We've got an opening with the big educational-robot maker we supply. They want a standard-size 360 degree metal gear servo to drive wheels and small sliders: it turns endlessly, and the width of the command pulse sets speed and direction, with 1.5 ms meaning stop. Figure on 200,000 a year. They reopen terms with us every year and will also want an angle-controlled version, so share pieces with that one where you can.

Their brackets and horns are fixed. The body goes down into a 41 by 20.5 mm opening in a thin panel and hangs from four 4.4 mm holes, open toward the ends, on a 49.5 by 10 mm pattern. The shaft sits 10.3 mm off the middle of the opening, and the lead leaves below the panel at that same end. There's 30 mm of room below the panel's top face and 18 mm above it. Horns have the 25-tooth, 5.9 mm spline and an M3 screw. The lead is 300 mm, with a three-way 2.54 mm plug, positive in the middle. Keep the whole thing under 65 g.

It runs on 4.8 to 7.2 V. At 6 V I need 400 degrees a second unloaded and 1.08 N m stalled, and it should carry 1.8 kg on a 20 mm horn continuously. Pupils will jam it on a full 7.2 V pack with that horn on, and it has to come out of that unharmed. Use is indoors and dry. We're a moulding and small-gear shop: our finest hob is module 0.3, and assembly is by hand, with nobody to shim or match gears.

# The design

**What the jammed horn asks for**

The continuous load is 1.8 × 9.81 × 0.02 = 0.35 N m. The hard case is the jam on 7.2 V. I let the board chop the motor current at 2.75 A. At 0.436 N m per amp, that caps the stalled output at 1.2 N m, or 60 N sideways on a 20 mm horn. Gears, pins and bearings are sized for this. The loads on the second and third gears are worked back from it without friction, which would add about a tenth per mesh.

The motor is a bought brushed type, 15.5 mm across and 20 long, giving 17,800 rpm and 8.4 mN m stalled at 6 V. A reduction of about 243 brings that to 440 deg/s. A motor of 16,200 rpm would give 400 through the same gears, with nothing in hand for drag.

**Fitting 243:1 behind a 41 mm opening**

| Choice | Taken | Alternative | Why it loses |
|---|---|---|---|
| Axes | Folded on three, the end pin over the motor | Five in a row | 3 × 9.15 + 11.25 between axes, plus 7.75 and 8.5 at the ends, is 55 mm |
| Meshes | Four | Three, about 6.2:1 each | A 62-tooth wheel of module 0.3 is 19 mm across; the opening less two 1 mm walls leaves 18.5 |
| Second wheel | A bell over the pin's support | A flat wheel above it | Adds 3.9 mm, so 20.2 mm above the panel against 18 |
| Last mesh | Module 0.5 | Module 0.4, same width | Raises the root stress by about a quarter, with the blow of a jam at full speed still to add |

The teeth are 10:51, 10:51, 10:35 and 12:32, so 5.1 × 5.1 × 3.5 × 2.667 = 242.8. The first two meshes use the finest hob. Profile shift on the small pinions limits undercut, and it also opens the third mesh from 9.00 to 9.15 mm, so that it shares two axes with the first two. The output wheel is 17.0 mm across and nearly fills the case.

At 65% efficiency, with 5% lost in the wiring and bridge, stall torque at 6 V would be 0.0084 × 242.8 × 0.65 × 0.95 = 1.26 N m. The current limit holds it to 1.2.

**Teeth that survive a jam**

The last mesh carries 1.2 / 0.008 = 150 N. Over 3.8 mm of width, 150 / (3.8 × 0.5 × 0.36) gives 219 MPa at the output wheel's root. With the notch I estimate 265, against a yield of about 900 for quenched and tempered 42CrMo4.

Wear settles the material. At the continuous load brass flanks would bear an estimated 600 MPa, and wear. So the output gear, the second and third wheels and the three pinions that drive them are steel, nitrided 0.05 mm deep. Steel on steel is stiffer than steel on brass, which raises the pressure to 600 × 190 / 155 = 735 MPa, but nitrided 42CrMo4 takes about 1,000 for long life. The stress peaks within 0.01 mm of the surface, well inside the hard skin. The first wheel and the motor's pinion carry only 5 N and can be brass.

Each steel pinion's end is turned down to stub teeth, which hold it in its wheel without key or glue. The first pinion's are 0.06 mm larger than the brass wheel's bore and bite in like a knurl. They couldn't bite into the hard wheels, so the second and third pinions have a plain press fit, 0.012 and 0.02 mm larger than the bore. With stubs and bores each within 0.004 mm of size, and a friction of 0.12, I estimate that the loosest pairs hold 0.25 and 1.0 N m. A steady jam puts 0.13 and 0.45 on them, with the blow of a jam at full speed still to add.

**A thin pin with a short span**

The first and third gears share a 1.5 mm hardened pin. At the limit the third gear puts 150 + 64 = 214 N on it. The top case's socket reaches 1.9 mm into the third pinion, so the free span is 8.7 mm. Taken as simply supported, the moment is 214 × 6.7 × 2.0 / 8.7 = 330 N mm, or 1,000 MPa, against a yield of about 1,700 once hardened. A socket that stopped above the pinion would make it about 1,600. The socket takes 165 N, or 37 MPa averaged over the 1.5 × 3.0 mm of plastic between the chamfers. The jam tests have to show that its mouth holds; if not, it needs a metal sleeve.

The second gear's 2 mm pin stands on a hood over the motor pinion. The second wheel's hollow hub passes round that hood with 0.3 mm to spare.

**Carrying the horn's side load**

The output runs in a bronze bush above and a 5 × 9 × 2.5 ball bearing below, 8.2 mm apart. The ball bearing sits inside the gear, on a boss of the middle case, so it adds no height. With tooth and horn forces at their worst, the bush takes 126 N, or 10 MPa on its 2.1 mm of full bore, of about 14 for sintered bronze. The ball bearing takes 166 N. The boss then sees 166 × 4.35 / 16.8 = 43 MPa at the deck, ignoring its ribs, against about 100 for damp PA6-GF30.

The spline's neck is 5.1 mm, below the spline's root, so the broach can run out. Around the M3 hole it bears 52 MPa in torsion. A slot under the output gear drives the angle version's potentiometer; here nothing enters it.

**Pieces and how they are made**

| Piece | Material | Process | What that asks of the shape |
|---|---|---|---|
| Top, middle and bottom case | PA6-GF30 | Injection moulding | Draft; middle case cored from both ends |
| Output gear | 42CrMo4 | Turned, slotted, hobbed, broached, nitrided | Run-out behind the spline; thread masked and bearing pocket finished after nitriding |
| First wheel | Brass C360 | Turned, hobbed | Lead-in for the pinion |
| Second and third wheels | 42CrMo4 | Turned, hobbed, nitrided, bores honed | Lead-ins for the pinions |
| Three pinions | 42CrMo4 | Turned, hobbed, nitrided; second and third stubs ground | Stub teeth cut from the same toothing |
| Motor pinion | Brass C360 | Turned, bore sized, hobbed | 0.5 mm wall under the teeth |
| Output bush | Sintered bronze | Pressed and sintered | Flats at the chamfers, for strong punches |
| Grommet | NBR | Rubber moulding | Slide for the lead's slot |
| Control board | FR4 | Etched and populated | Corners cut round the screw pillars |

At 200,000 a year the moulds and automatic gear cutting are justified. Motor, pins, ball bearing, screws and plugged lead are bought.

**Lead, board and stop point**

The board lies beside the motor, between ledges in the middle case and four posts on the cover. The plug and the 0.3 mm² cores bear 3 A, above the 2.75 A limit. The rubber of the grommet's neck is squeezed by a quarter, so it grips the lead. There is no position sensor: the pulse asks only for speed and direction. A trimmer sets standstill before the cover goes on.

**Building it by hand**

1. Press the steel pinions into their wheels and the brass one onto the motor. Push the motor up into the middle case and fix it with two screws from above.
2. Lower the first gear 0.5 mm off its axis and slide it into mesh. Press both pins down to their seats' floors.
3. Add the output gear with its bearing, then the second and third gears, and grease them.
4. Fit the top case with its bush.
5. Thread the lead through the grommet and solder it and the motor's wires to the board. Fit the board, set the trimmer, add the cover with the grommet, and drive four 2 × 30 screws from below.

The three idle gears have 0.1 mm of float at each end, and the output has 0.2 mm under its bush. Overlapping gears keep 0.3 mm after floating toward each other, so nothing is shimmed if cases and gears together stray by under 0.2 mm in height, to be measured on the first mouldings. The same four screws open it for service, but the motor comes out only after the third gear and then the second, whose wheel covers its screws.

**Check against the brief**

| Target | Verdict |
|---|---|
| 41 × 20.5 opening | Met for the body, 40.7 × 19.9. To be tested: the grommet stands 4.4 mm proud, so the servo goes in tilted, lead end first. The cover's bevel leaves about 0.1 mm for that in thin sheet; in a panel over 1 mm thick the grommet must give, or its sleeve be shortened |
| Holes, shaft position, spline, M3, plug, 300 mm lead | Met: 4.4 mm at 49.5 × 10, 10.3 mm, 25 teeth on 5.9, 5.5 mm of thread, plus in the middle at 2.54. The lead leaves at the shaft's end, 22 mm below the panel |
| 30 mm below, 18 above | Met: 26.6 and 16.3 |
| Under 65 g | Met: about 54 g |
| 400 deg/s at 6 V | To be tested: the ratio gives 440, which leaves 40 for drag |
| 1.08 N m at 6 V | To be tested: 2.75 × 0.436 = 1.2 if the efficiency holds, or about 1.0 at 4.8 V |
| 1.8 kg on 20 mm, continuously | To be tested in a long run, at 0.81 A: the steel flanks bear 735 MPa, against about 1,000 for long life; the windings' 0.81² × 6 / 3.03 = 1.3 W of heat and the brushes' wear have to be measured too |
| Jam on 7.2 V | To be tested: current limited, motor rested within 3 s; confirm the ball bearing's static rating at 166 N (about 170 in catalogues; if blows dent it, fit a stronger one), and try jams at full speed, where the rotor's inertia adds a blow that the loosest press joints and the centre pin's socket must hold too |
| 4.8 to 7.2 V, speed and stop set by the pulse | To be tested with the board's firmware |
| Endless turning | Met: nothing in the train stops it |
| Shared pieces | Met for the output gear, by its slot. The middle case's boss is closed, so that piece must differ; the rest are still to be compared |
| Finest hob, hand assembly | Met: no module is under 0.3, and the hardened wheels' press joints hold a steady jam at their loosest, so no pair is matched. Shims: open until the mouldings are measured |
| Yearly terms | Not costed: every piece has to be priced before terms are agreed |

Trade-offs:
- Nitrided gears cost more than brass ones, and their life is an estimate so far. The long run at the continuous load has to prove it before release.
- There is no brake. At the stop pulse the board shorts the motor, which stops a wheel but lets a hanging load creep. With the supply cut it can drop, so a slider that lifts must have its load balanced by a spring or counterweight.
- There is no seal, the use being dry, and no fuse, and an emergency stop must cut the supply outside. A 3 A fuse for each servo belongs in that supply too, where it also guards the lead. The data sheet has to set all three as conditions of use, which the robot maker has yet to accept: the balanced load, the stop and the fuse.

design.py (build123d, millimetres) builds the pieces and their assembly, and ends with product, the parts list, where each made piece names the folder of its shop programs. Its other words: bodies: what moves as one, the first standing still; joins: how the copies of a body hold; joints: a tree, each at 0 in the pose drawn; couples: gears, screws, belts and cables; cables: drawn only; order: each copy with the way it comes from, and how far; show: about six seconds of the product at work; yearly: how many are made in a year; spec: the ratings, loads, sizes and flows of such a product; drives: what moves each axis; tools: tool points with their payload. Part 1 of 2:

FILE: design.py
"""Standard-size continuous-rotation servo with metal gears.

The pieces are drawn upright: X along the case with the output at +X, Y across it, Z up from the bottom cover."""
import math

from build123d import *


# ---- Case: widest at the lower seam, 19.7 wide half way up
CASE_L, CASE_W, CORNER_R = 40.7, 19.9, 1.0
DRAFT = 0.5
LOWER_SEAM, UPPER_SEAM, SHOULDER = 6.6, 26.6, 33.9
SEAM_EDGE = 0.1  # the broken edge that marks each seam
WALL, TOP_WALL = 1.2, 1.0
LIP_T, LIP_H, LIP_PLAY = 0.7, 0.8, 0.1  # the lip that locates the top case
KEY_L, KEY_T, KEY_R = 1.0, 1.1, 0.4  # the keys that locate the bottom cover
ROOM_R = 0.6  # inside corners between walls and pillars; lip and keys are rounded to clear them
SCREW_X, SCREW_Y = 17.9, 7.75
SCREW_D, SCREW_L, SCREW_PITCH, SCREW_HEAD_D, SCREW_HEAD_H = 2.0, 30, 0.6, 3.5, 1.3
SCREW_CLEAR_D, SCREW_PILOT_D, SCREW_PILOT_TOP = 2.2, 1.7, 32.4
PILLAR_R = 2.0  # corner pillars round the screws
KEY_X = SCREW_X - PILLAR_R - LIP_PLAY - KEY_L / 2

# ---- Bottom cover
BEVEL_W, BEVEL_H, BEVEL_R = 1.7, 2.0, 0.5
NOTCH_R, NOTCH_DEPTH = 2.1, SCREW_HEAD_H
DIMPLE_D, DIMPLE_DEPTH, GATE_PIP_D = 1.9, 0.3, 1.0

# ---- Top case
EAR_SPAN, EAR_W, EAR_T, EAR_R = 54.8, 18.7, 2.3, 1.4
MOUNT_L, MOUNT_W, MOUNT_D, MOUNT_SLOT = 49.5, 10, 4.4, 2.4  # the standard-size servo's mounting pattern
EAR_POCKET_RIM, EAR_POCKET_R, EAR_POCKET_DEPTH = 0.9, 3.6, 1.4
GUSSET_T, GUSSET_H = 1.2, 1.7
ROOF, ROOF_W, ROOF_END, ROOF_DRAFT, DRUM_D = 36.6, 18.4, -14.6, 2, 19.3
PLATFORM, PLATFORM_END, PIN_PAD_D = 37.0, -1.8, 4.2
LABEL_L, LABEL_W, LABEL_DEPTH = 10.8, 16.4, 0.2
LABEL_DIMPLE_X = -6.3
ARC_D, ARC_H = 14.4, 0.6
BOSS_STEPS = ((13.2, 37.9), (10.6, 38.7))  # diameter and top of the two steps round the output
EDGE_R = 0.3
SHAFT_HOLE_D = 6.4
CEILING, LOW_CEILING = ROOF - WALL, SHOULDER - WALL

# ---- Gear train, 243:1. Each gear is (module, teeth, profile shift, thinning for backlash)
MOTOR_PINION, WHEEL_1 = (0.3, 10, 0.4, 0), (0.3, 51, -0.4, 0.06)  # module 0.3 is the finest hob
PINION_1, WHEEL_2 = (0.3, 10, 0.4, 0), (0.3, 51, -0.4, 0.06)
PINION_2, WHEEL_3 = (0.4, 10, 0.4, 0), (0.4, 35, 0, 0.05)
PINION_3, OUTPUT_WHEEL = (0.5, 12, 0.45, 0.02), (0.5, 32, 0, 0)  # the backlash comes off the pinion, so the output's teeth stay full
PRESSURE_ANGLE = 20
OUTPUT_X, OUTPUT_TO_PIN, PIN_TO_PIN = 10.3, 11.25, 9.15
CENTRE_X = OUTPUT_X - OUTPUT_TO_PIN
MOTOR_X = CENTRE_X - PIN_TO_PIN  # the end pin stands over the motor
DECK, DECK_T, DECK_RIB_T, DECK_RIB_H, UPPER_RIB_H = 23.7, 1.2, 0.9, 4.0, 2.4
END_FLOAT = 0.1  # at each thrust face
WHEEL_GAP, OUTPUT_GAP = 0.6, 0.7  # between gears that overlap: 0.3 is left when both have floated toward each other
TIP_ROOM, WHEEL_1_SLIDE = 0.3, 0.5  # round the wheels' tips; the first wheel is lowered so far off its axis and slid into mesh
WHEEL_1_Z, WHEEL_1_T, WHEEL_2_T, WHEEL_3_T, OUTPUT_WHEEL_T = 24.1, 1.0, 1.3, 2.4, 3.8
BELL_D, BELL_BORE, BELL_TOP_T = 9.6, 8.0, 2.0  # hollow hub of the second wheel
RECESS_D, RECESS_DEPTH, CENTRE_SOCKET_D = 4.0, 2.0, 3.6  # the centre pin's socket reaches into the third pinion
WHEEL_1_BORE, WHEEL_2_BORE, WHEEL_3_BORE = 3.0, 4.0, 6.5
BITE, WHEEL_2_FIT, WHEEL_3_FIT = 0.06, 0.012, 0.02  # the pinions' stub teeth are this much larger than the wheels' bores: they bite into the brass wheel, and are a plain press in the hard ones
STUB_EDGE = 0.1
MOTOR_PINION_Z, MOTOR_PINION_L, MOTOR_PINION_FIT = 23.9, 1.8, 0.02  # a light press on the plain shaft
CENTRE_PIN_D, CENTRE_PIN_L, END_PIN_D, END_PIN_L, PIN_EDGE = 1.5, 15.8, 2.0, 9, 0.15  # hardened and ground
PIN_TOP, PIN_END_PLAY, SOCKET_PLAY = 36.1, 0.15, 0.02  # in the top case
PIN_PLAY = 0.03  # in the pinions' greased bores, which bear 3 to 10 MPa at the rated load
PIN_FIT = 0.01  # the pins are tight in the deck by this share of their diameter, and pressed down to the seats' floors
PIN_BOSS_D, THRUST_PAD_D, SEAT_FLOOR = 4.0, 3.2, 1.0
HOOD_D, HOOD_CEILING, HOOD_TOP = 7.4, 26.1, 27.1  # hood over the motor pinion
CHAMFER = 0.3  # length of every lead-in
PRESS_ANGLE = 60  # included angle of the lead-ins of the gears' press fits
PRESS_FLARE = CHAMFER * math.tan(math.radians(PRESS_ANGLE / 2))
WHEEL_2_Z = WHEEL_1_Z + WHEEL_1_T + WHEEL_GAP
PINION_3_Z = WHEEL_2_Z + WHEEL_2_T + WHEEL_GAP
OUTPUT_WHEEL_Z = PINION_3_Z + END_FLOAT
WHEEL_3_Z = OUTPUT_WHEEL_Z + OUTPUT_WHEEL_T + OUTPUT_GAP
TRAIN_TOP = WHEEL_3_Z + WHEEL_3_T
BELL_H = WHEEL_3_Z - WHEEL_GAP - WHEEL_2_Z
BELL_DEPTH = BELL_H - BELL_TOP_T
PINION_2_Z = WHEEL_2_Z + BELL_DEPTH
PINION_1_L, PINION_2_L, PINION_3_L = PINION_3_Z - END_FLOAT - WHEEL_1_Z, TRAIN_TOP - PINION_2_Z, TRAIN_TOP - PINION_3_Z
CENTRE_PIN_Z, END_PIN_Z = PIN_TOP - CENTRE_PIN_L, PIN_TOP - END_PIN_L

# ---- Output gear and its bearings
OVERALL_H = 42.9
SPLINE_TEETH, SPLINE_D, SPLINE_ROOT_D, SPLINE_L = 25, 5.9, 5.34, 3.4  # mates with a 25-tooth servo horn
HORN_THREAD, HORN_TAP_DRILL, HORN_THREAD_L, HORN_HOLE_L = 3.0, 2.5, 5.5, 7.5  # takes the horn's M3 screw
OUTPUT_Z, OUTPUT_HUB_D = 26.8, 12
COLLAR_D, JOURNAL_D, JOURNAL_TOP = 7.2, 5.95, 37.6
NECK_D = 5.1  # run-out for the broaches behind the spline
SLOT_L, SLOT_W, SLOT_DEPTH = 4.2, 2.0, 2.2  # the gear is shared with the angle version, whose potentiometer it drives
BUSH_Z, BUSH_BORE, BUSH_D, BUSH_L, BUSH_FIT = 35.0, 6.0, 9.0, 2.5, 0.05
BUSH_RIBS, BUSH_RIB_R, BUSH_RIB_D, GROOVE_PLAY = 3, 0.5, 9.7, 0.1  # ribs key it to its seat, however the nylon shrinks or creeps
BUSH_LAND, BUSH_EDGE = 0.15, 0.2  # each chamfer ends in a flat, so that the punches have no feather edge
BEARING_BORE, BEARING_D, BEARING_W, BEARING_FIT = 5.0, 9.0, 2.5, 0.01  # MR95; its turning outer ring is tight
RELIEF_D, RELIEF_DEPTH, BEARING_SHOULDER_D = 7.8, 0.3, 5.7
BOSS_D, BOSS_HOLE_D, BOSS_CAP = 4.97, 3.0, 1.0  # the inner ring is pushed on, down to the shoulder; the cap keeps grease off the board
BOSS_TOP = OUTPUT_Z + BEARING_W - 0.1

# ---- Motor
MOTOR_D, MOTOR_L, MOTOR_CAP_L, MOTOR_SHAFT_D, ARMATURE_D, MOTOR_PLAY = 15.5, 20, 2.0, 1.5, 10.8, 0.1
MOTOR_NOSE_D, MOTOR_NOSE_H, NOSE_HOLE_D, MOTOR_TAG_Y, MOTOR_TAG_W, MOTOR_TAG_L = 5.0, 1.2, 5.05, 5.5, 1.6, 1.0
MOTOR_SCREW_D, MOTOR_SCREW_L, MOTOR_SCREW_Y, MOTOR_THREAD_L = 1.6, 3, 5.75, 3.2
MOTOR_FACE = DECK - DECK_T
MOTOR_PINION_BORE = MOTOR_SHAFT_D - MOTOR_PINION_FIT

# ---- Board
BOARD_Z, BOARD_T, BOARD_X0, BOARD_X1, BOARD_W, BOARD_PLAY = 9.0, 1.0, -1.1, 18.9, 17.1, 0.25
PARTITION_X, RIB_X, RIB_T, RIB_Y = -0.8, 14.6, 1.1, 7.5
STOP_L, STOP_Y = 1.8, 6.0  # the ribs that keep the board from sliding toward the motor
LEAD_PAD_X, LEAD_PAD_PITCH, MOTOR_PAD_X, MOTOR_PAD_Y, WIRE_HOLE_D = 14.2, 2.0, 1.0, 1.1, 1.0

# ---- Lead, grommet and plug
CORE_D, MOTOR_WIRE_D, LEAD_Z = 1.5, 1.0, 4.3
GROMMET_NECK, GROMMET_SLEEVE, GROMMET_FLANGE = (6.1, 3.1), (6.1, 3.2), (7.1, 3.9)  # width and height
GROMMET_L, GROMMET_FLANGE_T, GROMMET_SEAM_R = 4.4, 0.8, 0.1
GROMMET_NOTCH = (5.7, 2.7)  # squeezes the neck's rubber by a quarter, so that it grips the lead
PLUG_L, PLUG_W, PLUG_T, PLUG_PITCH = 14, 7.9, 2.6, 2.54  # three-way JR plug, mates with 0.64 square pins at 2.54
PLUG_ROOM, PLUG_NOSE, PLUG_CRIMP = 1.7, 1.0, 2.0
PLUG_AT, PLUG_HEADING, PLUG_ROLL = (38.5, 6.2, 3.8), 45, -58
COIL = [  # the 300 mm lead as it lies: x, y, z of the red core, and the step from there to the orange one
    (29.6, 4.9, 10, -0.1, 1, 1.1), (35.3, 7.2, 8.2, -0.4, 1, 1), (41.2, 10.1, 9, -0.3, 1.4, 0.6),
    (46.6, 8, 11.3, 0.4, 1.1, 0.9), (47.6, 3.4, 14.6, 0.4, 1, 1), (43.3, 1.1, 19.5, 0.6, 0.9, 1),
    (38.1, 2.8, 20.5, 0.4, 0.9, 1.1), (35.3, 6.8, 18.4, 0.2, 0.9, 1.2), (36.7, 12.6, 13.8, 0.1, 0.9, 1.2),
    (41.3, 16.3, 10.7, 0, 0.9, 1.2), (46.8, 16.4, 10.7, -0.1, 0.9, 1.2), (51, 13.1, 13.7, 0.2, 1.1, 1),
    (50.6, 7.3, 19.3, 0.1, 1, 1.1), (45.3, 2.6, 24, 0, 1.1, 1), (37.6, -0.9, 27.6, -0.1, 1.1, 1.1),
    (32.4, 0.4, 25.4, -0.1, 1.2, 0.9), (31.8, 6.8, 17.1, -0.2, 1.3, 0.7), (34.5, 8.3, 13.2, -0.2, 1.5, -0.2),
    (39.5, 6.6, 10.8, -0.1, 0.6, -1.4), (43.5, 2.5, 9.9, -0.3, -0.3, -1.4), (44.9, -2.3, 11.4, -0.8, -0.6, -1.1),
    (43.6, -6.6, 14.9, -1, -0.4, -1), (38.3, -9.6, 21, -0.8, -0.7, -1), (33.1, -9.2, 24.9, -0.8, -0.7, -1.1),
    (28.7, -6.7, 26.7, -0.7, -0.5, -1.2), (26.5, -2.9, 25.9, -0.6, -0.7, -1.2), (26.7, 2.7, 21.2, -0.1, -1.3, -0.7),
    (33.5, 2.3, 14.2, -0.2, -1.4, 0.4), (39, -0.1, 13.6, -0.7, -1.3, -0.1), (44, -3.7, 18.2, -0.8, -1.2, -0.5),
    (44.7, -6.8, 21, -0.6, -0.9, -1.1), (43.4, -10, 24, -0.6, -0.8, -1.1), (37.9, -12.1, 29.4, -0.7, -0.8, -1.1),
    (32.1, -10.2, 31.4, -0.4, -0.6, -1.3), (26.9, -6.5, 30.6, -0.5, -1, -1), (23.2, -2.1, 27.5, -0.5, -1.1, -0.9),
    (22.7, 3.6, 20, -1, -0.9, -0.7), (25, 7.7, 11.4, -1.4, 0.2, -0.4), (26.7, 6.9, 7.8, -1, 0.4, -1),
    (29.6, 5.1, 5.5, -0.3, 0.8, -1.4), (33.8, 4, 4.5, -0.5, 1.2, -1.7),
]

UP = (Align.CENTER, Align.CENTER, Align.MIN)
DOWN = (Align.CENTER, Align.CENTER, Align.MAX)
SCREWS = [(sx * SCREW_X, sy * SCREW_Y) for sx in (-1, 1) for sy in (-1, 1)]
MOTOR_SCREWS = [(0, -MOTOR_SCREW_Y), (0, MOTOR_SCREW_Y)]
LEAD_PADS = [(LEAD_PAD_X, k * LEAD_PAD_PITCH) for k in (-1, 0, 1)]  # signal, plus, minus
MOTOR_PADS = [(MOTOR_PAD_X, MOTOR_PAD_Y), (MOTOR_PAD_X, -MOTOR_PAD_Y)]


def level(z):
    return Plane.XY.offset(z)


def case_size(z, wall=0.0):
    """Length and width of the case at height z, less a wall on each side."""
    less = 2 * (abs(z - LOWER_SEAM) * math.tan(math.radians(DRAFT)) + wall)
    return CASE_L - less, CASE_W - less


def case_outline(z):
    with BuildSketch(level(z)) as outline:
        RectangleRounded(*case_size(z), CORNER_R - (CASE_L - case_size(z)[0]) / 2)
    return outline.sketch


def corners(z, radius):
    """The four corners of the case, each rounded about its screw."""
    reach = 5
    with BuildSketch(level(z)) as blocks:
        with GridLocations(2 * (SCREW_X + reach - radius), 2 * (SCREW_Y + reach - radius), 2, 2):
            RectangleRounded(2 * reach, 2 * reach, radius)
    return blocks.sketch


def at_wall(point):
    """Whether a corner of the room lies where a pillar meets a wall."""
    return abs(point.X) > SCREW_X + 0.5 or abs(point.Y) > SCREW_Y + 0.5


def room_outline(z, size, pillar, radius=0.0):
    """The inside of the case, between its walls and corner pillars."""
    with BuildSketch(level(z)) as outline:
        Rectangle(*size)
        add(corners(0, pillar), mode=Mode.SUBTRACT)
        if radius:
            fillet(outline.vertices().filter_by(at_wall), radius)
    return outline.sketch


def room(seam, end, wall):
    """The hollow of a case part from its seam to height end, with draft on walls and pillars."""
    with BuildPart() as hollow:
        extrude(room_outline(seam, case_size(seam, wall), PILLAR_R), end - seam, taper=DRAFT)
        fillet([e for e in hollow.edges() if abs(e.center().Z - (seam + end) / 2) < 0.01 and at_wall(e.center())], ROOM_R)
        fillet(hollow.edges().filter_by_position(Axis.Z, end - 0.01, end + 0.01), EDGE_R)
    return hollow.part


def polar(r, degrees):
    return r * math.cos(math.radians(degrees)), r * math.sin(math.radians(degrees))


def spline_corners():
    """Straight-flanked serration with a small land on each crest and root."""
    tooth = ((SPLINE_ROOT_D, -0.42), (SPLINE_D, -0.1), (SPLINE_D, 0.1), (SPLINE_ROOT_D, 0.42))
    return [polar(d / 2, (k + share) * 360 / SPLINE_TEETH) for k in range(SPLINE_TEETH) for d, share in tooth]


def tip_d(gear):
    module, teeth, shift, _ = gear
    return module * (teeth + 2 + 2 * shift)


def gear_outline(gear, z=0.0):
    """Involute teeth, the first on +X."""
    module, teeth, shift, thinning = gear
    pressure, pitch_r = math.radians(PRESSURE_ANGLE), module * teeth / 2
    base_r, root_r, tip_r = pitch_r * math.cos(pressure), pitch_r - module * (1.25 - shift), tip_d(gear) / 2
    thickness = module * (math.pi / 2 + 2 * shift * math.tan(pressure)) - thinning

    def half_angle(r):
        roll = math.acos(min(base_r / r, 1))
        return math.degrees(thickness / (2 * pitch_r) + math.tan(pressure) - pressure - math.tan(roll) + roll)

    start_r, step = root_r + 0.5 * module, 360 / teeth
    radii = [start_r + (tip_r - start_r) * share for share in (0, 0.15, 0.35, 0.65, 1)]
    with BuildLine() as tooth:  # one tooth and the rounded root after it
        for side in (-1, 1):
            Spline([polar(r, side * half_angle(r)) for r in radii])
        ThreePointArc([polar(tip_r, side * half_angle(tip_r)) for side in (-1, 0, 1)])
        ThreePointArc(polar(start_r, half_angle(start_r)), polar(root_r, step / 2), polar(start_r, step - half_angle(start_r)))
    with BuildSketch(level(z)) as outline:
        make_face([edge.rotate(Axis.Z, k * step) for k in range(teeth) for edge in tooth.edges()])
    return outline.sketch


def section(points):
    """Half section of a round piece, from (radius, height) corners."""
    with BuildSketch(Plane.XZ) as half:
        Polygon(*points, align=None)
    return half.sketch


def gate_dimple(x, z):
    with BuildSketch(level(z)) as groove:
        with Locations((x, 0)):
            Circle(DIMPLE_D / 2)
            Circle(GATE_PIP_D / 2, mode=Mode.SUBTRACT)
    return groove.sketch


def make_bottom_cover():
    length, width = case_size(BEVEL_H)
    inner_l, inner_w = case_size(LOWER_SEAM, WALL)
    inner_bevel = 1.3  # follows the bevel outside
    with BuildPart() as cover:
        extrude(case_outline(LOWER_SEAM), -LOWER_SEAM, taper=DRAFT)
        for z, grow in ((0, 0), (2 * BEVEL_H, 2 * BEVEL_W)):
            with BuildSketch(level(z)):
                Rectangle(length + 2 * (grow - BEVEL_W), width + 2 * (grow - BEVEL_W))
        with BuildSketch(level(LOWER_SEAM + 1)):
            Rectangle(length + 2 * BEVEL_W, width + 2 * BEVEL_W)
        loft(ruled=True, mode=Mode.INTERSECT)  # bevel round the outer face
        fillet([e for e in cover.edges() if BEVEL_H - 1 < e.bounding_box().min.Z and e.bounding_box().max.Z < BEVEL_H + 1], BEVEL_R)
        chamfer(cover.edges().group_by(Axis.Z)[-1], SEAM_EDGE)
        with BuildPart(mode=Mode.SUBTRACT):  # the tray, with a step over each notch
            add(room(LOWER_SEAM, WALL, WALL))
            with BuildSketch(level(WALL)):
                Rectangle(inner_l - 2 * inner_bevel, inner_w - 2 * inner_bevel)
            extrude(amount=LOWER_SEAM, taper=-45, mode=Mode.INTERSECT)
            extrude(corners(WALL, NOTCH_R + 0.9), NOTCH_DEPTH, mode=Mode.SUBTRACT)
        key_y = inner_w / 2 - LIP_PLAY - KEY_T / 2
        for x, top in ((-KEY_X, LOWER_SEAM + LIP_H), (BOARD_X0 + KEY_L / 2, BOARD_Z - BOARD_PLAY), (KEY_X, BOARD_Z - BOARD_PLAY)):
            with BuildSketch(level(LOWER_SEAM)):  # ribs from the floor up the side walls; those at the ends merge with the pillars
                with Locations((x, -key_y - 0.1), (x, key_y + 0.1)):
                    Rectangle(KEY_L + 0.25, KEY_T + 0.2)
            extrude(amount=WALL - LOWER_SEAM, taper=-DRAFT)
            with BuildPart() as keys:  # inside the middle case; the tall ones keep the board under its ledges
                with BuildSketch(level(LOWER_SEAM)):
                    with Locations((x, -key_y), (x, key_y)):
                        RectangleRounded(KEY_L, KEY_T, KEY_R)
                extrude(amount=top - LOWER_SEAM, taper=1)
                chamfer(keys.edges().group_by(Axis.Z)[-1], CHAMFER)
        extrude(corners(0, NOTCH_R), NOTCH_DEPTH, taper=DRAFT, mode=Mode.SUBTRACT)
        with BuildSketch(level(LEAD_Z - GROMMET_NOTCH[1] / 2)):  # notch for the grommet
            with Locations((CASE_L / 2, 0)):
                Rectangle(3 * WALL, GROMMET_NOTCH[0])
        extrude(amount=LOWER_SEAM, taper=-DRAFT, mode=Mode.SUBTRACT)
        with Locations(SCREWS):
            Cylinder(SCREW_CLEAR_D / 2, LOWER_SEAM, align=UP, mode=Mode.SUBTRACT)
        extrude(gate_dimple(0, 0), DIMPLE_DEPTH, mode=Mode.SUBTRACT)
    return cover.part


def make_middle_case():
    under_deck, waist, lip_top = DECK - DECK_T, (LOWER_SEAM + UPPER_SEAM) / 2, UPPER_SEAM + LIP_H
    slope = math.tan(math.radians(DRAFT))
    with BuildPart() as case:
        extrude(case_outline(LOWER_SEAM), UPPER_SEAM - LOWER_SEAM, taper=DRAFT)
        chamfer(case.edges().group_by(Axis.Z)[-1], SEAM_EDGE)
        extrude(room_outline(UPPER_SEAM, case_size(UPPER_SEAM, TOP_WALL + LIP_PLAY), PILLAR_R + LIP_PLAY, ROOM_R - LIP_PLAY), LIP_H)
        chamfer(case.edges().group_by(Axis.Z)[-1], CHAMFER)
        extrude(room_outline(lip_top, case_size(UPPER_SEAM, TOP_WALL + LIP_PLAY + LIP_T), PILLAR_R + LIP_PLAY + LIP_T), DECK - lip_top, taper=DRAFT, mode=Mode.SUBTRACT)
        for x, gear in ((CENTRE_X, WHEEL_1), (MOTOR_X, WHEEL_2)):  # the rim makes way for the two low wheels
            with BuildSketch(level(DECK)):
                with Locations((x, 0)):
                    Circle(tip_d(gear) / 2 + TIP_ROOM)
            extrude(amount=lip_top - DECK, taper=-DRAFT, mode=Mode.SUBTRACT)
        add(room(LOWER_SEAM, under_deck, WALL), mode=Mode.SUBTRACT)
        with Locations((CASE_L / 2 - WALL / 2, 0, LOWER_SEAM)):  # tongue that closes the grommet's notch
            Box(WALL, GROMMET_NOTCH[0] - 2 * LIP_PLAY, LOWER_SEAM - LEAD_Z - GROMMET_NOTCH[1] / 2, align=DOWN)
        with BuildSketch(level(under_deck)):  # partition and two ribs; their lower ends are the board's ledges
            with Locations((PARTITION_X, 0)):
                Rectangle(WALL, CASE_W - WALL)
            with Locations([(RIB_X, side * (RIB_Y + 0.8)) for side in (-1, 1)]):
                Rectangle(RIB_T, 1.9)
        extrude(amount=BOARD_Z + BOARD_T - under_deck, taper=DRAFT)
        with BuildPart() as stops:  # two ribs on the partition reach past the ledge, beside the board's edge
            with BuildSketch(level(under_deck)):
                with Locations((PARTITION_X, -STOP_Y), (PARTITION_X, STOP_Y)):
                    Rectangle(STOP_L, RIB_T, align=(Align.MAX, Align.CENTER))
            extrude(amount=BOARD_Z - BOARD_PLAY - under_deck, taper=DRAFT)
            with Locations((BOARD_X0 - BOARD_PLAY, 0, BOARD_Z + BOARD_T)):
                Box(STOP_L, CASE_W, BOARD_Z, align=(Align.MIN, Align.CENTER, Align.MAX), mode=Mode.SUBTRACT)
            chamfer(stops.edges().group_by(Axis.Z)[0].filter_by(Axis.Y), CHAMFER)
        with BuildSketch(level(under_deck)):  # the output boss goes on under the deck, ribbed to the walls and the partition
            with Locations((OUTPUT_X, 0)):
                Circle(BEARING_SHOULDER_D / 2)
                Rectangle(DECK_RIB_T, CASE_W - WALL)
            with Locations((PARTITION_X, 0)):
                Rectangle((CASE_L - WALL) / 2 - PARTITION_X, DECK_RIB_T, align=(Align.MIN, Align.CENTER))
        extrude(amount=-DECK_RIB_H, taper=DRAFT)
        with BuildSketch(level(under_deck)):  # the centre pin's boss goes down beside the motor
            with Locations((CENTRE_X, 0)):
                Circle(PIN_BOSS_D / 2)
            with Locations((MOTOR_X, 0)):
                Circle(MOTOR_D / 2 + MOTOR_PLAY, mode=Mode.SUBTRACT)
        extrude(amount=CENTRE_PIN_Z - SEAT_FLOOR - under_deck, taper=DRAFT)
        with Locations((CENTRE_X, 0, DECK)):
            Cylinder(THRUST_PAD_D / 2, WHEEL_1_Z - END_FLOAT - DECK, align=UP)
        with BuildSketch(level(DECK)):  # hood, cut back where the first wheel reaches the motor pinion
            with Locations((MOTOR_X, 0)):
                Circle(HOOD_D / 2)
            with Locations((CENTRE_X, 0)):
                Circle(tip_d(WHEEL_1) / 2 + TIP_ROOM, mode=Mode.SUBTRACT)
        extrude(amount=HOOD_TOP - DECK, taper=DRAFT)
        with Locations((MOTOR_X, 0, MOTOR_FACE)):
            Cylinder(NOSE_HOLE_D / 2, HOOD_CEILING - MOTOR_FACE, align=UP, mode=Mode.SUBTRACT)
            Cone(NOSE_HOLE_D / 2 + CHAMFER, NOSE_HOLE_D / 2, CHAMFER, align=UP, mode=Mode.SUBTRACT)
            with Locations(MOTOR_SCREWS):
                Cylinder(MOTOR_SCREW_D / 2 + 0.1, DECK_T, align=UP, mode=Mode.SUBTRACT)
        with BuildSketch(level(HOOD_CEILING)):  # the end pin's boss, which the first wheel passes on its way down
            with Locations((MOTOR_X, 0)):
                Circle(PIN_BOSS_D / 2)
            with Locations((CENTRE_X + WHEEL_1_SLIDE, 0)):
                Circle(tip_d(WHEEL_1) / 2 + 0.1, mode=Mode.SUBTRACT)
        extrude(amount=PINION_2_Z - END_FLOAT - HOOD_CEILING, taper=DRAFT)
        for x, pin_d, floor, mouth in ((MOTOR_X, END_PIN_D, END_PIN_Z, PINION_2_Z - END_FLOAT), (CENTRE_X, CENTRE_PIN_D, CENTRE_PIN_Z, WHEEL_1_Z - END_FLOAT)):
            seat_r = pin_d * (1 - PIN_FIT) / 2
            with Locations((x, 0, mouth)):  # pin seats
                Cylinder(seat_r, mouth - floor, align=DOWN, mode=Mode.SUBTRACT)
                Cone(seat_r, seat_r + CHAMFER, CHAMFER, align=DOWN, mode=Mode.SUBTRACT)
        with Locations((OUTPUT_X, 0, DECK)):  # hollow boss for the ball bearing's inner ring, ribbed against the tooth force
            Cylinder(BEARING_SHOULDER_D / 2, OUTPUT_Z - DECK, align=UP)
            Cylinder(BOSS_D / 2, BOSS_TOP - DECK, align=UP)
            Box(DECK_RIB_T, CASE_W - 2 * WALL, UPPER_RIB_H, align=UP)
        chamfer(case.edges().filter_by(GeomType.CIRCLE).filter_by(lambda e: abs(e.radius - BOSS_D / 2) < 0.001).sort_by(Axis.Z)[-1], CHAMFER)
        with BuildSketch(level(under_deck - DECK_RIB_H)):
            with Locations((OUTPUT_X, 0)):
                Circle(BOSS_HOLE_D / 2)
        extrude(amount=BOSS_TOP - BOSS_CAP - under_deck + DECK_RIB_H, taper=DRAFT, mode=Mode.SUBTRACT)
        with Locations([(x, y, waist) for x, y in SCREWS]):  # screw passages, cored from both ends
            half, narrow = waist - LOWER_SEAM, SCREW_CLEAR_D / 2 - 0.02
            Cone(narrow, narrow + half * slope, half, align=UP, mode=Mode.SUBTRACT)
            Cone(narrow + half * slope, narrow, half, align=DOWN, mode=Mode.SUBTRACT)
    return case.part


def roof_outline(z, inset):
    with BuildSketch(level(z)) as outline:
        with Locations(((ROOF_END + inset + OUTPUT_X) / 2, 0)):
            Rectangle(OUTPUT_X - ROOF_END - inset, ROOF_W - 2 * inset)
        with Locations((OUTPUT_X, 0)):
            Circle(DRUM_D / 2 - inset)
    return outline.sketch


def make_top_case():
    ear_top, end_wall = UPPER_SEAM + EAR_T, case_size(UPPER_SEAM)[0] / 2
    with BuildPart() as case:
        extrude(case_outline(UPPER_SEAM), SHOULDER - UPPER_SEAM, taper=DRAFT)
        fillet(case.edges().group_by(Axis.Z)[-1], EDGE_R)
        with BuildPart() as roof:
            extrude(roof_outline(SHOULDER - EDGE_R, 0), PLATFORM - SHOULDER + EDGE_R, taper=ROOF_DRAFT)
            with BuildSketch(level(ROOF)):  # step down from the label platform, round the pad over the centre pin
                with Locations((PLATFORM_END, 0)):
                    Rectangle(CASE_L, 2 * CASE_W, align=(Align.MIN, Align.CENTER))
                    Circle(PIN_PAD_D / 2, mode=Mode.SUBTRACT)
            extrude(amount=1, mode=Mode.SUBTRACT)
            rim = [e for z in (ROOF, PLATFORM) for e in roof.edges().filter_by_position(Axis.Z, z - 0.01, z + 0.01)]
            fillet([e for e in rim if abs(e.center().Y) > ROOF_W / 2 - 1 or not ROOF_END + 1 < e.center().X < OUTPUT_X], EDGE_R)
        with Locations(((ROOF_END + PLATFORM_END) / 2, 0, PLATFORM)):
            Box(LABEL_L, LABEL_W, LABEL_DEPTH, align=DOWN, mode=Mode.SUBTRACT)
        extrude(gate_dimple(LABEL_DIMPLE_X, PLATFORM - LABEL_DEPTH), -DIMPLE_DEPTH, mode=Mode.SUBTRACT)
        with BuildPart() as arc:
            with Locations((MOTOR_X, 0, SHOULDER)):
                Cylinder(ARC_D / 2, ARC_H, align=UP)
            fillet(arc.edges().group_by(Axis.Z)[-1], EDGE_R)
        for diameter, top in BOSS_STEPS:
            with BuildSketch(level(ROOF)):
                with Locations((OUTPUT_X, 0)):
                    Circle(diameter / 2)
            extrude(amount=top - ROOF, taper=1)
            fillet(case.edges().group_by(Axis.Z)[-1], EDGE_R)
        with BuildPart() as ears:
            with BuildSketch(level(UPPER_SEAM)):
                RectangleRounded(EAR_SPAN, EAR_W, EAR_R)
            extrude(amount=EAR_T, taper=1)
            fillet(ears.edges().group_by(Axis.Z)[-1], EDGE_R)
            with BuildSketch(level(UPPER_SEAM)):  # open-sided mounting holes
                with GridLocations(MOUNT_L, MOUNT_W, 2, 2):
                    Circle(MOUNT_D / 2)
                with GridLocations(EAR_SPAN, MOUNT_W, 2, 2):
                    Rectangle(EAR_SPAN - MOUNT_L, MOUNT_SLOT)
            extrude(amount=EAR_T, mode=Mode.SUBTRACT)
            with BuildSketch(level(UPPER_SEAM)):  # waisted pockets underneath
                Rectangle(EAR_SPAN - 2 * EAR_POCKET_RIM, MOUNT_W - 1)
                Rectangle(2 * end_wall + 0.4, MOUNT_W, mode=Mode.SUBTRACT)
                with GridLocations(MOUNT_L, MOUNT_W, 2, 2):
                    Circle(EAR_POCKET_R, mode=Mode.SUBTRACT)
            extrude(amount=EAR_POCKET_DEPTH, mode=Mode.SUBTRACT)
            with BuildSketch(Plane.XZ):  # gussets
                foot, root = EAR_SPAN / 2 - 2 * EDGE_R, end_wall - 0.2
                Polygon((-foot, ear_top), (foot, ear_top), (root, ear_top + GUSSET_H), (-root, ear_top + GUSSET_H), align=None)
            extrude(amount=GUSSET_T / 2, both=True)
        add(room(UPPER_SEAM, LOW_CEILING, TOP_WALL), mode=Mode.SUBTRACT)
        with BuildPart(mode=Mode.SUBTRACT) as attic:
            extrude(roof_outline(LOW_CEILING, WALL), CEILING - LOW_CEILING, taper=ROOF_DRAFT)
            fillet(attic.edges().group_by(Axis.Z)[-1], EDGE_R)
        with Locations((CENTRE_X, 0, CEILING)):  # flared root of the long socket
            Cone(CENTRE_SOCKET_D / 2, CENTRE_SOCKET_D / 2 + CEILING - BUSH_Z, CEILING - BUSH_Z, align=DOWN)
        with Locations((MOTOR_X, 0, CEILING)):  # root of the short socket, clear of the third wheel
            Cylinder(PIN_BOSS_D / 2, CEILING - BUSH_Z, align=DOWN)
        for x, diameter, pin_d, mouth in ((MOTOR_X, THRUST_PAD_D, END_PIN_D, TRAIN_TOP + END_FLOAT),
                                          (CENTRE_X, CENTRE_SOCKET_D, CENTRE_PIN_D, TRAIN_TOP - RECESS_DEPTH + END_FLOAT)):
            socket_r = (pin_d + SOCKET_PLAY) / 2
            with Locations((x, 0, mouth)):  # pin sockets, whose ends keep the gears down
                Cylinder(diameter / 2, CEILING - mouth, align=UP)
                Cylinder(socket_r, PIN_TOP + PIN_END_PLAY - mouth, align=UP, mode=Mode.SUBTRACT)
                Cone(socket_r + CHAMFER, socket_r, CHAMFER, align=UP, mode=Mode.SUBTRACT)
        with Locations((OUTPUT_X, 0, BUSH_Z)):  # seat of the bush
            seat_r = (BUSH_D - BUSH_FIT) / 2
            Cylinder(seat_r + WALL, CEILING - BUSH_Z, align=UP)
            Cylinder(seat_r, BUSH_L, align=UP, mode=Mode.SUBTRACT)
            Cone(seat_r + CHAMFER, seat_r, CHAMFER, align=UP, mode=Mode.SUBTRACT)
            with PolarLocations(BUSH_RIB_D / 2 - BUSH_RIB_R, BUSH_RIBS):
                Cylinder(BUSH_RIB_R + GROOVE_PLAY, BUSH_L - BUSH_EDGE + GROOVE_PLAY, align=UP, mode=Mode.SUBTRACT)
            Cylinder(SHAFT_HOLE_D / 2, OVERALL_H - BUSH_Z, align=UP, mode=Mode.SUBTRACT)
        with Locations([(x, y, UPPER_SEAM) for x, y in SCREWS]):
            Cylinder(SCREW_PILOT_D / 2, SCREW_PILOT_TOP - UPPER_SEAM, align=UP, mode=Mode.SUBTRACT)
            Cone(SCREW_CLEAR_D / 2, SCREW_PILOT_D / 2, SCREW_PITCH, align=UP, mode=Mode.SUBTRACT)
    return case.part


def make_output_gear():
    wheel_top, spline_z = OUTPUT_WHEEL_Z + OUTPUT_WHEEL_T, OVERALL_H - SPLINE_L
    collar_top, floor, seat_r, edge = BUSH_Z - 2 * END_FLOAT, OUTPUT_Z + BEARING_W, (BEARING_D - BEARING_FIT) / 2, CHAMFER
    with BuildPart() as gear:
        with BuildSketch(level(spline_z)):
            Polygon(*spline_corners(), align=None)
        extrude(amount=SPLINE_L)
        with Locations((0, 0, OVERALL_H)):  # lead-in for the horn
            Cone(SPLINE_D / 2 - edge + SPLINE_L, SPLINE_D / 2 - edge, SPLINE_L, align=DOWN, mode=Mode.INTERSECT)
        extrude(gear_outline(OUTPUT_WHEEL, OUTPUT_WHEEL_Z), OUTPUT_WHEEL_T)
        revolve(section([
            (0, OUTPUT_Z), (OUTPUT_HUB_D / 2, OUTPUT_Z), (OUTPUT_HUB_D / 2, wheel_top), (COLLAR_D / 2, wheel_top),
            (COLLAR_D / 2, collar_top), (JOURNAL_D / 2, collar_top), (JOURNAL_D / 2, JOURNAL_TOP - edge),
            (JOURNAL_D / 2 - edge, JOURNAL_TOP), (NECK_D / 2, JOURNAL_TOP), (NECK_D / 2, spline_z), (0, spline_z)]))
        revolve(section([  # bearing pocket, relieved so that only the outer ring touches
            (0, OUTPUT_Z), (seat_r + edge, OUTPUT_Z), (seat_r, OUTPUT_Z + edge), (seat_r, floor),
            (RELIEF_D / 2, floor), (RELIEF_D / 2, floor + RELIEF_DEPTH), (0, floor + RELIEF_DEPTH)]), mode=Mode.SUBTRACT)
        with BuildSketch(level(floor + RELIEF_DEPTH)):
            SlotOverall(SLOT_L, SLOT_W)
        extrude(amount=SLOT_DEPTH, mode=Mode.SUBTRACT)
        point = HORN_TAP_DRILL / 2 / math.tan(math.radians(59))
        revolve(section([
            (0, OVERALL_H), (HORN_THREAD / 2 + 0.2, OVERALL_H), (HORN_THREAD / 2, OVERALL_H - 0.2), (HORN_THREAD / 2, OVERALL_H - HORN_THREAD_L),
            (HORN_TAP_DRILL / 2, OVERALL_H - HORN_THREAD_L), (HORN_TAP_DRILL / 2, OVERALL_H - HORN_HOLE_L), (0, OVERALL_H - HORN_HOLE_L - point)]), mode=Mode.SUBTRACT)
    return gear.part


def wheel(gear, thickness, bore):
    """A flat wheel. Its pinion enters from above, past a lead-in."""
    with BuildPart() as disc:
        extrude(gear_outline(gear), thickness)
        with Locations((0, 0, thickness)):
            CounterSinkHole(bore / 2, bore / 2 + PRESS_FLARE, counter_sink_angle=PRESS_ANGLE)
    return disc.part


def pinion(gear, length, stub_l, wheel_bore, fit, pin_d):
    """A pinion whose lower end is turned down to stub teeth, which are pressed into the wheel. Its bore has a lead-in at each end."""
    stub_r, out_r, bore_r = (wheel_bore + fit) / 2, tip_d(gear), (pin_d + PIN_PLAY) / 2
    with BuildPart() as part:
        extrude(gear_outline(gear), length)
        revolve(section([(stub_r - STUB_EDGE, 0), (out_r, 0), (out_r, stub_l), (stub_r, stub_l), (stub_r, STUB_EDGE)]), mode=Mode.SUBTRACT)
        revolve(section([(0, 0), (bore_r + CHAMFER, 0), (bore_r, CHAMFER), (bore_r, length - CHAMFER), (bore_r + CHAMFER, length), (0, length)]), mode=Mode.SUBTRACT)
    return part.part


def make_wheel_1():
    return wheel(WHEEL_1, WHEEL_1_T, WHEEL_1_BORE)


def make_wheel_2():
    with BuildPart() as bell:
        extrude(gear_outline(WHEEL_2), WHEEL_2_T)
        Cylinder(BELL_D / 2, BELL_H, align=UP)
        chamfer(bell.edges().group_by(Axis.Z)[-1], CHAMFER)
        with Locations((0, 0, BELL_H)):
            CounterSinkHole(WHEEL_2_BORE / 2, WHEEL_2_BORE / 2 + PRESS_FLARE, counter_sink_angle=PRESS_ANGLE)
        Cylinder(BELL_BORE / 2, BELL_DEPTH, align=UP, mode=Mode.SUBTRACT)
    return bell.part


def make_wheel_3():
    return wheel(WHEEL_3, WHEEL_3_T, WHEEL_3_BORE)


def make_pinion_1():
    return pinion(PINION_1, PINION_1_L, WHEEL_1_T, WHEEL_1_BORE, BITE, CENTRE_PIN_D)


def make_pinion_2():
    return pinion(PINION_2, PINION_2_L, BELL_TOP_T, WHEEL_2_BORE, WHEEL_2_FIT, END_PIN_D)


def make_pinion_3():
    with BuildPart() as part:
        add(pinion(PINION_3, PINION_3_L, WHEEL_3_T, WHEEL_3_BORE, WHEEL_3_FIT, CENTRE_PIN_D))
        Cylinder(RECESS_D / 2, RECESS_DEPTH, align=UP, mode=Mode.SUBTRACT)
    return part.part


def make_motor_pinion():
    with BuildPart() as part:
        extrude(gear_outline(MOTOR_PINION), MOTOR_PINION_L)
        Cylinder(MOTOR_PINION_BORE / 2, MOTOR_PINION_L, align=UP, mode=Mode.SUBTRACT)
        Cone(MOTOR_PINION_BORE / 2 + PRESS_FLARE, MOTOR_PINION_BORE / 2, CHAMFER, align=UP, mode=Mode.SUBTRACT)
    return part.part


def bush_outline(z):
    with BuildSketch(level(z)) as outline:
        Circle(BUSH_D / 2)
        with PolarLocations(BUSH_RIB_D / 2 - BUSH_RIB_R, BUSH_RIBS):
            Circle(BUSH_RIB_R)
    return outline.sketch


def make_output_bush():
    inner, outer, land, edge = BUSH_BORE / 2, BUSH_D / 2, BUSH_LAND, BUSH_EDGE
    foot = [(inner + land, edge), (inner + land + edge, 0), (outer - land - edge, 0), (outer - land, edge)]
    with BuildPart() as bush:
        extrude(bush_outline(edge), BUSH_L - 2 * edge)
        Cylinder(inner, BUSH_L, align=UP, mode=Mode.SUBTRACT)
        revolve(section(foot + [(r, BUSH_L - z) for r, z in reversed(foot)]))
    return bush.part


def make_control_board():
    with BuildPart() as board:
        with BuildSketch() as outline:
            with Locations(((BOARD_X0 + BOARD_X1) / 2, 0)):
                Rectangle(BOARD_X1 - BOARD_X0, BOARD_W)
            add(corners(0, PILLAR_R + BOARD_PLAY), mode=Mode.SUBTRACT)
            with Locations(LEAD_PADS + MOTOR_PADS):
                Circle(WIRE_HOLE_D / 2, mode=Mode.SUBTRACT)
        extrude(amount=BOARD_T)
    return board.part


def make_grommet():
    """Drawn about the lead, along X from the outer face of the end wall."""
    with BuildPart() as grommet:
        for size, start, length in ((GROMMET_NECK, -WALL - 0.05, WALL + 0.05), (GROMMET_FLANGE, -WALL - 0.05, -GROMMET_FLANGE_T),
                                    (GROMMET_FLANGE, 0, GROMMET_FLANGE_T), (GROMMET_SLEEVE, 0, GROMMET_L)):
            with BuildSketch(Plane.YZ.offset(start)):
                RectangleRounded(*size, 0.2 if size is GROMMET_NECK else 1.0)
            extrude(amount=length)
        fillet(grommet.edges().group_by(Axis.X)[-1], EDGE_R)
        with BuildSketch(Plane.YZ):  # the mould's seam along each narrow side
            with GridLocations(GROMMET_SLEEVE[0], 0, 2, 1):
                Circle(GROMMET_SEAM_R)
        extrude(amount=GROMMET_L - 2 * EDGE_R)
        with BuildSketch(Plane.YZ):
            SlotOverall(3 * CORE_D, CORE_D)
        extrude(amount=GROMMET_L, both=True, mode=Mode.SUBTRACT)
    return grommet.part


def cross_head_screw(d, length, head_d, head_h, point):
    with BuildPart() as screw:
        Cylinder(head_d / 2, head_h, align=UP)
        fillet(screw.edges().group_by(Axis.Z)[-1], head_h * 0.45)
        with BuildPart(mode=Mode.SUBTRACT):
            with BuildSketch(level(head_h)):
                Rectangle(head_d, 0.16 * head_d)
                Rectangle(0.16 * head_d, head_d)
                Rectangle(0.3 * head_d, 0.3 * head_d, rotation=45)
            extrude(amount=-head_h)
            with Locations((0, 0, head_h)):
                Cone(0.1 * head_d, 0.32 * head_d, 0.8 * head_h, align=DOWN, mode=Mode.INTERSECT)
        Cylinder(d / 2, length, align=DOWN)
        chamfer(screw.edges().group_by(Axis.Z)[0], point)
    return screw.part


def make_case_screw():
    return cross_head_screw(SCREW_D, SCREW_L, SCREW_HEAD_D, SCREW_HEAD_H, 0.3)


def make_motor_screw():
    return cross_head_screw(MOTOR_SCREW_D, MOTOR_SCREW_L, 3.2, 1.3, 0.2)


def gear_pin(diameter, length):
    with BuildPart() as pin:
        Cylinder(diameter / 2, length, align=UP)
        chamfer(pin.edges().filter_by(GeomType.CIRCLE), PIN_EDGE)
    return pin.part


def make_centre_pin():
    return gear_pin(CENTRE_PIN_D, CENTRE_PIN_L)


def make_end_pin():
    return gear_pin(END_PIN_D, END_PIN_L)


def ring(bore, outside):
    with BuildPart() as part:
        Cylinder(outside / 2, BEARING_W, align=UP)
        Cylinder(bore / 2, BEARING_W, align=UP, mode=Mode.SUBTRACT)
        chamfer(part.edges().filter_by(GeomType.CIRCLE), 0.1)
    return part.part


def make_bearing_inner_ring():
    return ring(BEARING_BORE, 6.4)


def make_bearing_outer_ring():
    return ring(6.5, BEARING_D)  # with its balls and cage


def make_motor():
    with BuildPart() as motor:
        Cylinder(MOTOR_D / 2, MOTOR_L - MOTOR_CAP_L, align=DOWN)
        fillet(motor.edges().group_by(Axis.Z)[-1], 0.8)
        Cylinder(MOTOR_D / 2 - 0.3, MOTOR_L, align=DOWN)  # brush cap
        Cylinder(MOTOR_NOSE_D / 2, MOTOR_NOSE_H, align=UP)
        chamfer(motor.edges().group_by(Axis.Z)[-1], 0.3)
        with Locations((0, 0, -MOTOR_L)):
            Cylinder(MOTOR_NOSE_D / 2, 0.8, align=DOWN)  # rear bearing
            with Locations((0, -MOTOR_TAG_Y), (0, MOTOR_TAG_Y)):
                Box(MOTOR_TAG_W, 0.3, MOTOR_TAG_L, align=DOWN)
        with Locations((0, 0, MOTOR_NOSE_H)):
            Cylinder(MOTOR_SHAFT_D / 2 + 0.02, MOTOR_L + MOTOR_NOSE_H, align=DOWN, mode=Mode.SUBTRACT)
        with Locations((0, 0, -4)):
            Cylinder(ARMATURE_D / 2 + 0.2, 11, align=DOWN, mode=Mode.SUBTRACT)  # room between the magnets
        with Locations(MOTOR_SCREWS):
            Cylinder(MOTOR_SCREW_D / 2, MOTOR_THREAD_L, align=DOWN, mode=Mode.SUBTRACT)
    return motor.part


def make_motor_rotor():
    with BuildPart() as rotor:
        with Locations((0, 0, 0.1 - MOTOR_L)):
            Cylinder(MOTOR_SHAFT_D / 2, MOTOR_L - 0.1 + MOTOR_PINION_Z + MOTOR_PINION_L - MOTOR_FACE, align=UP)
        chamfer(rotor.edges().group_by(Axis.Z)[-1], 0.1)
        with Locations((0, 0, -4.1)):
            Cylinder(ARMATURE_D / 2, 10.8, align=DOWN)
    return rotor.part


def make_plug_housing():
    """Drawn about the middle core, along X from the end where the cores enter."""
    with BuildPart() as housing:
        Box(PLUG_L, PLUG_W, PLUG_T, align=(Align.MIN, Align.CENTER, Align.CENTER))
        chamfer(housing.edges().filter_by(Axis.X).group_by(Axis.Z)[0], 0.4)  # keys it in the receiver
        for size, depth in ((PLUG_ROOM, PLUG_L - PLUG_NOSE), (1, PLUG_L)):
            with BuildSketch(Plane.YZ):
                with GridLocations(PLUG_PITCH, 0, 3, 1):
                    Rectangle(size, size)
            extrude(amount=depth, mode=Mode.SUBTRACT)
        with BuildSketch(level(PLUG_T / 2)):  # latch windows
            with Locations((PLUG_L - 5, 0)), GridLocations(0, PLUG_PITCH, 1, 3):
                Rectangle(2, 1.3)
        extrude(amount=-PLUG_T / 2, mode=Mode.SUBTRACT)
    return housing.part


def make_plug_contact():
    with BuildPart() as contact:
        with BuildSketch(Plane.YZ.offset(PLUG_CRIMP)):
            Rectangle(PLUG_ROOM, PLUG_ROOM)
        extrude(amount=PLUG_L - PLUG_NOSE - PLUG_CRIMP)
        with BuildSketch(Plane.YZ.offset(PLUG_L - PLUG_NOSE)):
            Rectangle(0.64, 0.64)
        extrude(amount=-6.5, mode=Mode.SUBTRACT)
    return contact.part


LYING = Location((0, 0, CASE_W / 2), (-90, 0, 0))
PLUG_PLACE = Pos(PLUG_AT) * Rot(Z=PLUG_HEADING) * Rot(X=PLUG_ROLL)
TOP, BOTTOM, RIGHT = [0, 1, 0], [0, -1, 0], [1, 0, 0]

def at(x, z, y=0.0, turn=0.0, flip=False):
    """The place of a piece that is drawn upright, in the servo as it lies."""
    return LYING * Location((x, y, z), (180 if flip else 0, 0, turn))


def spot(x, y, z):
    return [x, z, CASE_W / 2 - y]


def in_plug(x, way):
    return (PLUG_PLACE * Pos(x, way * PLUG_PITCH)).position


def lead_core(way):
    """From the board through the grommet and the coil into the plug. way: 1 signal, 0 plus, -1 minus."""
    neck = CASE_L / 2 - WALL
    inside = [(spot(*LEAD_PADS[1 - way], BOARD_Z), BOTTOM), (spot(neck, -way * CORE_D, LEAD_Z), RIGHT)]
    points = [Vector(spot(CASE_L / 2 + GROMMET_L, -way * CORE_D, LEAD_Z)), *(Vector(row[:3]) + way * Vector(row[3:]) for row in COIL), in_plug(0, way)]
    runs = [(b - a).normalized() for a, b in zip(points, points[1:])]
    into_plug = in_plug(1, way) - in_plug(0, way)
    headings = [RIGHT, *((a + b).normalized() for a, b in zip(runs, runs[1:])), into_plug]
    return [["case", list(point), list(heading)] for point, heading in [*inside, *zip(points, headings), (in_plug(PLUG_CRIMP, way), into_plug)]]


def motor_wire(side):
    """From a tag along the floor of the cover and up into the board."""
    low = MOTOR_FACE - MOTOR_L - MOTOR_TAG_L + MOTOR_WIRE_D / 2
    return [["case", spot(MOTOR_X + MOTOR_TAG_W / 2, side * MOTOR_TAG_Y, low), RIGHT],
            ["case", spot(MOTOR_PAD_X - 5, side * (MOTOR_TAG_Y - 1.5), low), [1, 0, side * 0.6]],
            ["case", spot(MOTOR_PAD_X, side * MOTOR_PAD_Y, BOARD_Z), TOP]]


if __name__ == "__main__":
    case_screw, motor_screw, contact = make_case_screw(), make_motor_screw(), make_plug_contact()
    assembly = Compound(children=[
        LYING * make_middle_case(),  # Middle case-1
        LYING * make_top_case(),  # Top case-1
        LYING * make_bottom_cover(),  # Bottom cover-1
        *[at(x, NOTCH_DEPTH, y, 20, flip=True) * case_screw for x, y in SCREWS],  # Case screw
        at(MOTOR_X, MOTOR_FACE) * make_motor(),  # Motor-1
        at(MOTOR_X, MOTOR_FACE) * make_motor_rotor(),  # Motor rotor-1
        *[at(MOTOR_X, DECK, y) * motor_screw for _, y in MOTOR_SCREWS],  # Motor screw
        at(MOTOR_X, MOTOR_PINION_Z) * make_motor_pinion(),  # Motor pinion-1
        at(CENTRE_X, CENTRE_PIN_Z) * make_centre_pin(),  # Centre pin-1
        at(MOTOR_X, END_PIN_Z) * make_end_pin(),  # End pin-1
        at(CENTRE_X, WHEEL_1_Z) * make_wheel_1(),  # First wheel-1
        at(CENTRE_X, WHEEL_1_Z, turn=180 / PINION_1[1]) * make_pinion_1(),  # First pinion-1
        at(MOTOR_X, WHEEL_2_Z) * make_wheel_2(),  # Second wheel-1
        at(MOTOR_X, PINION_2_Z) * make_pinion_2(),  # Second pinion-1
        at(CENTRE_X, TRAIN_TOP, flip=True) * make_wheel_3(),  # Third wheel-1
        at(CENTRE_X, TRAIN_TOP, turn=180 / PINION_3[1], flip=True) * make_pinion_3(),  # Third pinion-1
        at(OUTPUT_X, 0) * make_output_gear(),  # Output gear-1
        at(OUTPUT_X, BUSH_Z) * make_output_bush(),  # Output bush-1
        at(OUTPUT_X, OUTPUT_Z) * make_bearing_inner_ring(),  # Bearing inner ring-1
        at(OUTPUT_X, OUTPUT_Z) * make_bearing_outer_ring(),  # Bearing outer ring-1
        at(0, BOARD_Z) * make_control_board(),  # Control board-1
        at(CASE_L / 2, LEAD_Z) * make_grommet(),  # Grommet-1
        PLUG_PLACE * make_plug_housing(),  # Plug housing-1
        *[PLUG_PLACE * Pos(0, way * PLUG_PITCH) * contact for way in (1, 0, -1)],  # Plug contact
    ])

CASE_PLASTIC = {"material": "PA6-GF30", "finish": "#4a4a50 plastic"}
BRASS = {"material": "brass C360", "finish": "brass"}
STEEL = {"material": "alloy steel 42CrMo4", "finish": "steel"}  # quenched and tempered, then nitrided 0.05 deep
MOTOR = "brushed DC motor 15.5 x 20, 6 V, 17800 rpm, 8.4 mN m and 3.03 A stalled, plain shaft 1.5"
STALL_TORQUE = 1.08  # N m, the rating at 6 V. Motor and train give 1.2 at the current limit (1.0 at 4.8 V), at 65% efficiency and 5% lost in lead, bridge and shunt
TORQUE_PER_AMP, AMP_LIMIT = 0.436, 2.75  # N m at the output; the current at which the controller chops
MOST_TORQUE = round(TORQUE_PER_AMP * AMP_LIMIT, 2)  # stalled on 7.2 V. The output's tooth roots then bear 265 MPa, and 80 at the rated load
HORN_R = 20  # the user's horn, at which the loads are stated
BEARING = "ball bearing MR95, 5 x 9 x 2.5"
PLUG = "JR servo plug, three-way female, 2.54 mm pitch, 3 A"

product = {
    "name": "Continuous-rotation metal-gear servo, standard size",
    "yearly": 200000,
    "pieces": {
        "Middle case": {"folder": "middle_case", **CASE_PLASTIC},
        "Top case": {"folder": "top_case", **CASE_PLASTIC},
        "Bottom cover": {"folder": "bottom_cover", **CASE_PLASTIC},
        "Output gear": {"folder": "output_gear", **STEEL},
        "First wheel": {"folder": "wheel_1", **BRASS},
        "Second wheel": {"folder": "wheel_2", **STEEL},
        "Third wheel": {"folder": "wheel_3", **STEEL},
        "Motor pinion": {"folder": "motor_pinion", **BRASS},
        "First pinion": {"folder": "pinion_1", **STEEL},
        "Second pinion": {"folder": "pinion_2", **STEEL},
        "Third pinion": {"folder": "pinion_3", **STEEL},
        "Output bush": {"folder": "output_bush", "material": "sintered bronze", "finish": "bronze"},
        "Control board": {"folder": "control_board", "material": "FR4", "finish": "green plastic"},
        "Grommet": {"folder": "grommet", "material": "rubber NBR", "finish": "black rubber"},
        "Case screw": {"bought": "thread-forming pan head screw for plastics 2 x 30, cross recess, nickel plated", "material": "steel", "finish": "nickel",
                       "threads": [{"male": True, "d": SCREW_D, "pitch": -SCREW_PITCH, "from": [0, 0, -SCREW_L + 8], "to": [0, 0, -SCREW_L]}]},
        "Motor screw": {"bought": "ISO7045 M1.6x3"},  # set with thread-locking adhesive, which is not listed
        "Motor": {"bought": MOTOR, "material": "steel", "finish": "zinc steel", "grams": 11.5,
                  "threads": [{"male": False, "d": MOTOR_SCREW_D, "pitch": 0.35, "from": [x, y, 0], "to": [x, y, -MOTOR_THREAD_L]} for x, y in MOTOR_SCREWS]},
        "Motor rotor": {"bought": MOTOR, "material": "steel", "finish": "steel", "grams": 5},
        "Centre pin": {"bought": "needle roller DIN 5402 1.5 x 15.8, hardened and ground", "material": "bearing steel 100Cr6", "finish": "steel"},
        "End pin": {"bought": "parallel pin 2 h6 x 9, hardened and ground", "material": "bearing steel 100Cr6", "finish": "steel"},
        "Bearing inner ring": {"bought": BEARING, "material": "steel", "finish": "steel", "grams": 0.2},
        "Bearing outer ring": {"bought": BEARING, "material": "steel", "finish": "steel", "grams": 0.35},
        "Plug housing": {"bought": PLUG, "material": "PA6", "finish": "black plastic", "grams": 0.25},
        "Plug contact": {"bought": PLUG, "material": "phosphor bronze", "finish": "gold", "grams": 0.1},
    },
    "bodies": {
        "case": ["Middle case-1"],
        "output": ["Output gear-1", "Bearing outer ring-1"],
        "third gear": ["Third wheel-1", "Third pinion-1"],
        "second gear": ["Second wheel-1", "Second pinion-1"],
        "first gear": ["First wheel-1", "First pinion-1"],
        "rotor": ["Motor rotor-1", "Motor pinion-1"],
    },
    "joins": [
        ["First pinion-1", "First wheel-1", "press"],
        ["Second pinion-1", "Second wheel-1", "press"],
        ["Third pinion-1", "Third wheel-1", "press"],
        ["Motor pinion-1", "Motor rotor-1", "press"],
        ["Centre pin-1", "Middle case-1", "press"],
        ["End pin-1", "Middle case-1", "press"],
        ["Output bush-1", "Top case-1", "press"],  # the fit only centres it: the ribs stop it turning, the output's collar keeps it in
        ["Bearing outer ring-1", "Output gear-1", "press"],
    ],
    "joints": [
        {"name": name, "type": "hinge", "on": "case", "moves": name, "at": spot(x, 0, z), "axis": TOP}
        for name, x, z in (("output", OUTPUT_X, BUSH_Z), ("third gear", CENTRE_X, WHEEL_3_Z), ("second gear", MOTOR_X, PINION_2_Z),
                           ("first gear", CENTRE_X, WHEEL_1_Z), ("rotor", MOTOR_X, MOTOR_FACE))
    ],
    "couples": [  # teeth and pins are greased before the top case goes on; the grease is not drawn
        {"follows": "third gear", "drive": "output", "ratio": -OUTPUT_WHEEL[1] / PINION_3[1], "between": ["Third pinion-1", "Output gear-1"]},
        {"follows": "second gear", "drive": "third gear", "ratio": -WHEEL_3[1] / PINION_2[1], "between": ["Second pinion-1", "Third wheel-1"]},
        {"follows": "first gear", "drive": "second gear", "ratio": -WHEEL_2[1] / PINION_1[1], "between": ["First pinion-1", "Second wheel-1"]},
        {"follows": "rotor", "drive": "first gear", "ratio": -WHEEL_1[1] / MOTOR_PINION[1], "between": ["Motor pinion-1", "First wheel-1"]},
    ],
    "drives": [{"joint": "output", "by": ["Motor-1", "Motor rotor-1"], "rated": round(STALL_TORQUE / 3, 2), "peak": STALL_TORQUE, "speed": 400, "brake": False}],
    "tools": [{"on": "Output gear-1", "at": spot(OUTPUT_X + HORN_R, 0, OVERALL_H), "payload_kg": 1.8}],  # the horn that carries it is not drawn
    # Supply: one rail of 4.8 to 7.2 V from the receiver, on the red and brown cores; 0.5 to 1 A running, 2.75 A stalled.
    # The board's regulator makes 3.3 V, 10 mA, for the controller and the neutral trimmer. The orange core brings the command pulse.
    # The motor hangs on the board's H-bridge by the two red wires. The controller chops its current at 2.75 A, on 7.2 V and in a reversal too,
    # and rests it within 3 s of a stall. The plug and the 0.3 mm2 cores bear 3 A.
    # There is no holding brake, encoder, fan, fuse or stop button. At a pulse of 1.5 ms the bridge shorts the motor, which stops a wheel
    # but lets a hanging load creep; without pulses it opens.
    "cables": [
        *({"d": CORE_D, "finish": colour, "through": lead_core(way)} for way, colour in ((1, "#f0902c plastic"), (0, "#cc2a2e plastic"), (-1, "#6e3c36 plastic"))),
        *({"d": MOTOR_WIRE_D, "finish": "#cc2a2e plastic", "through": motor_wire(side)} for side in (1, -1)),
    ],
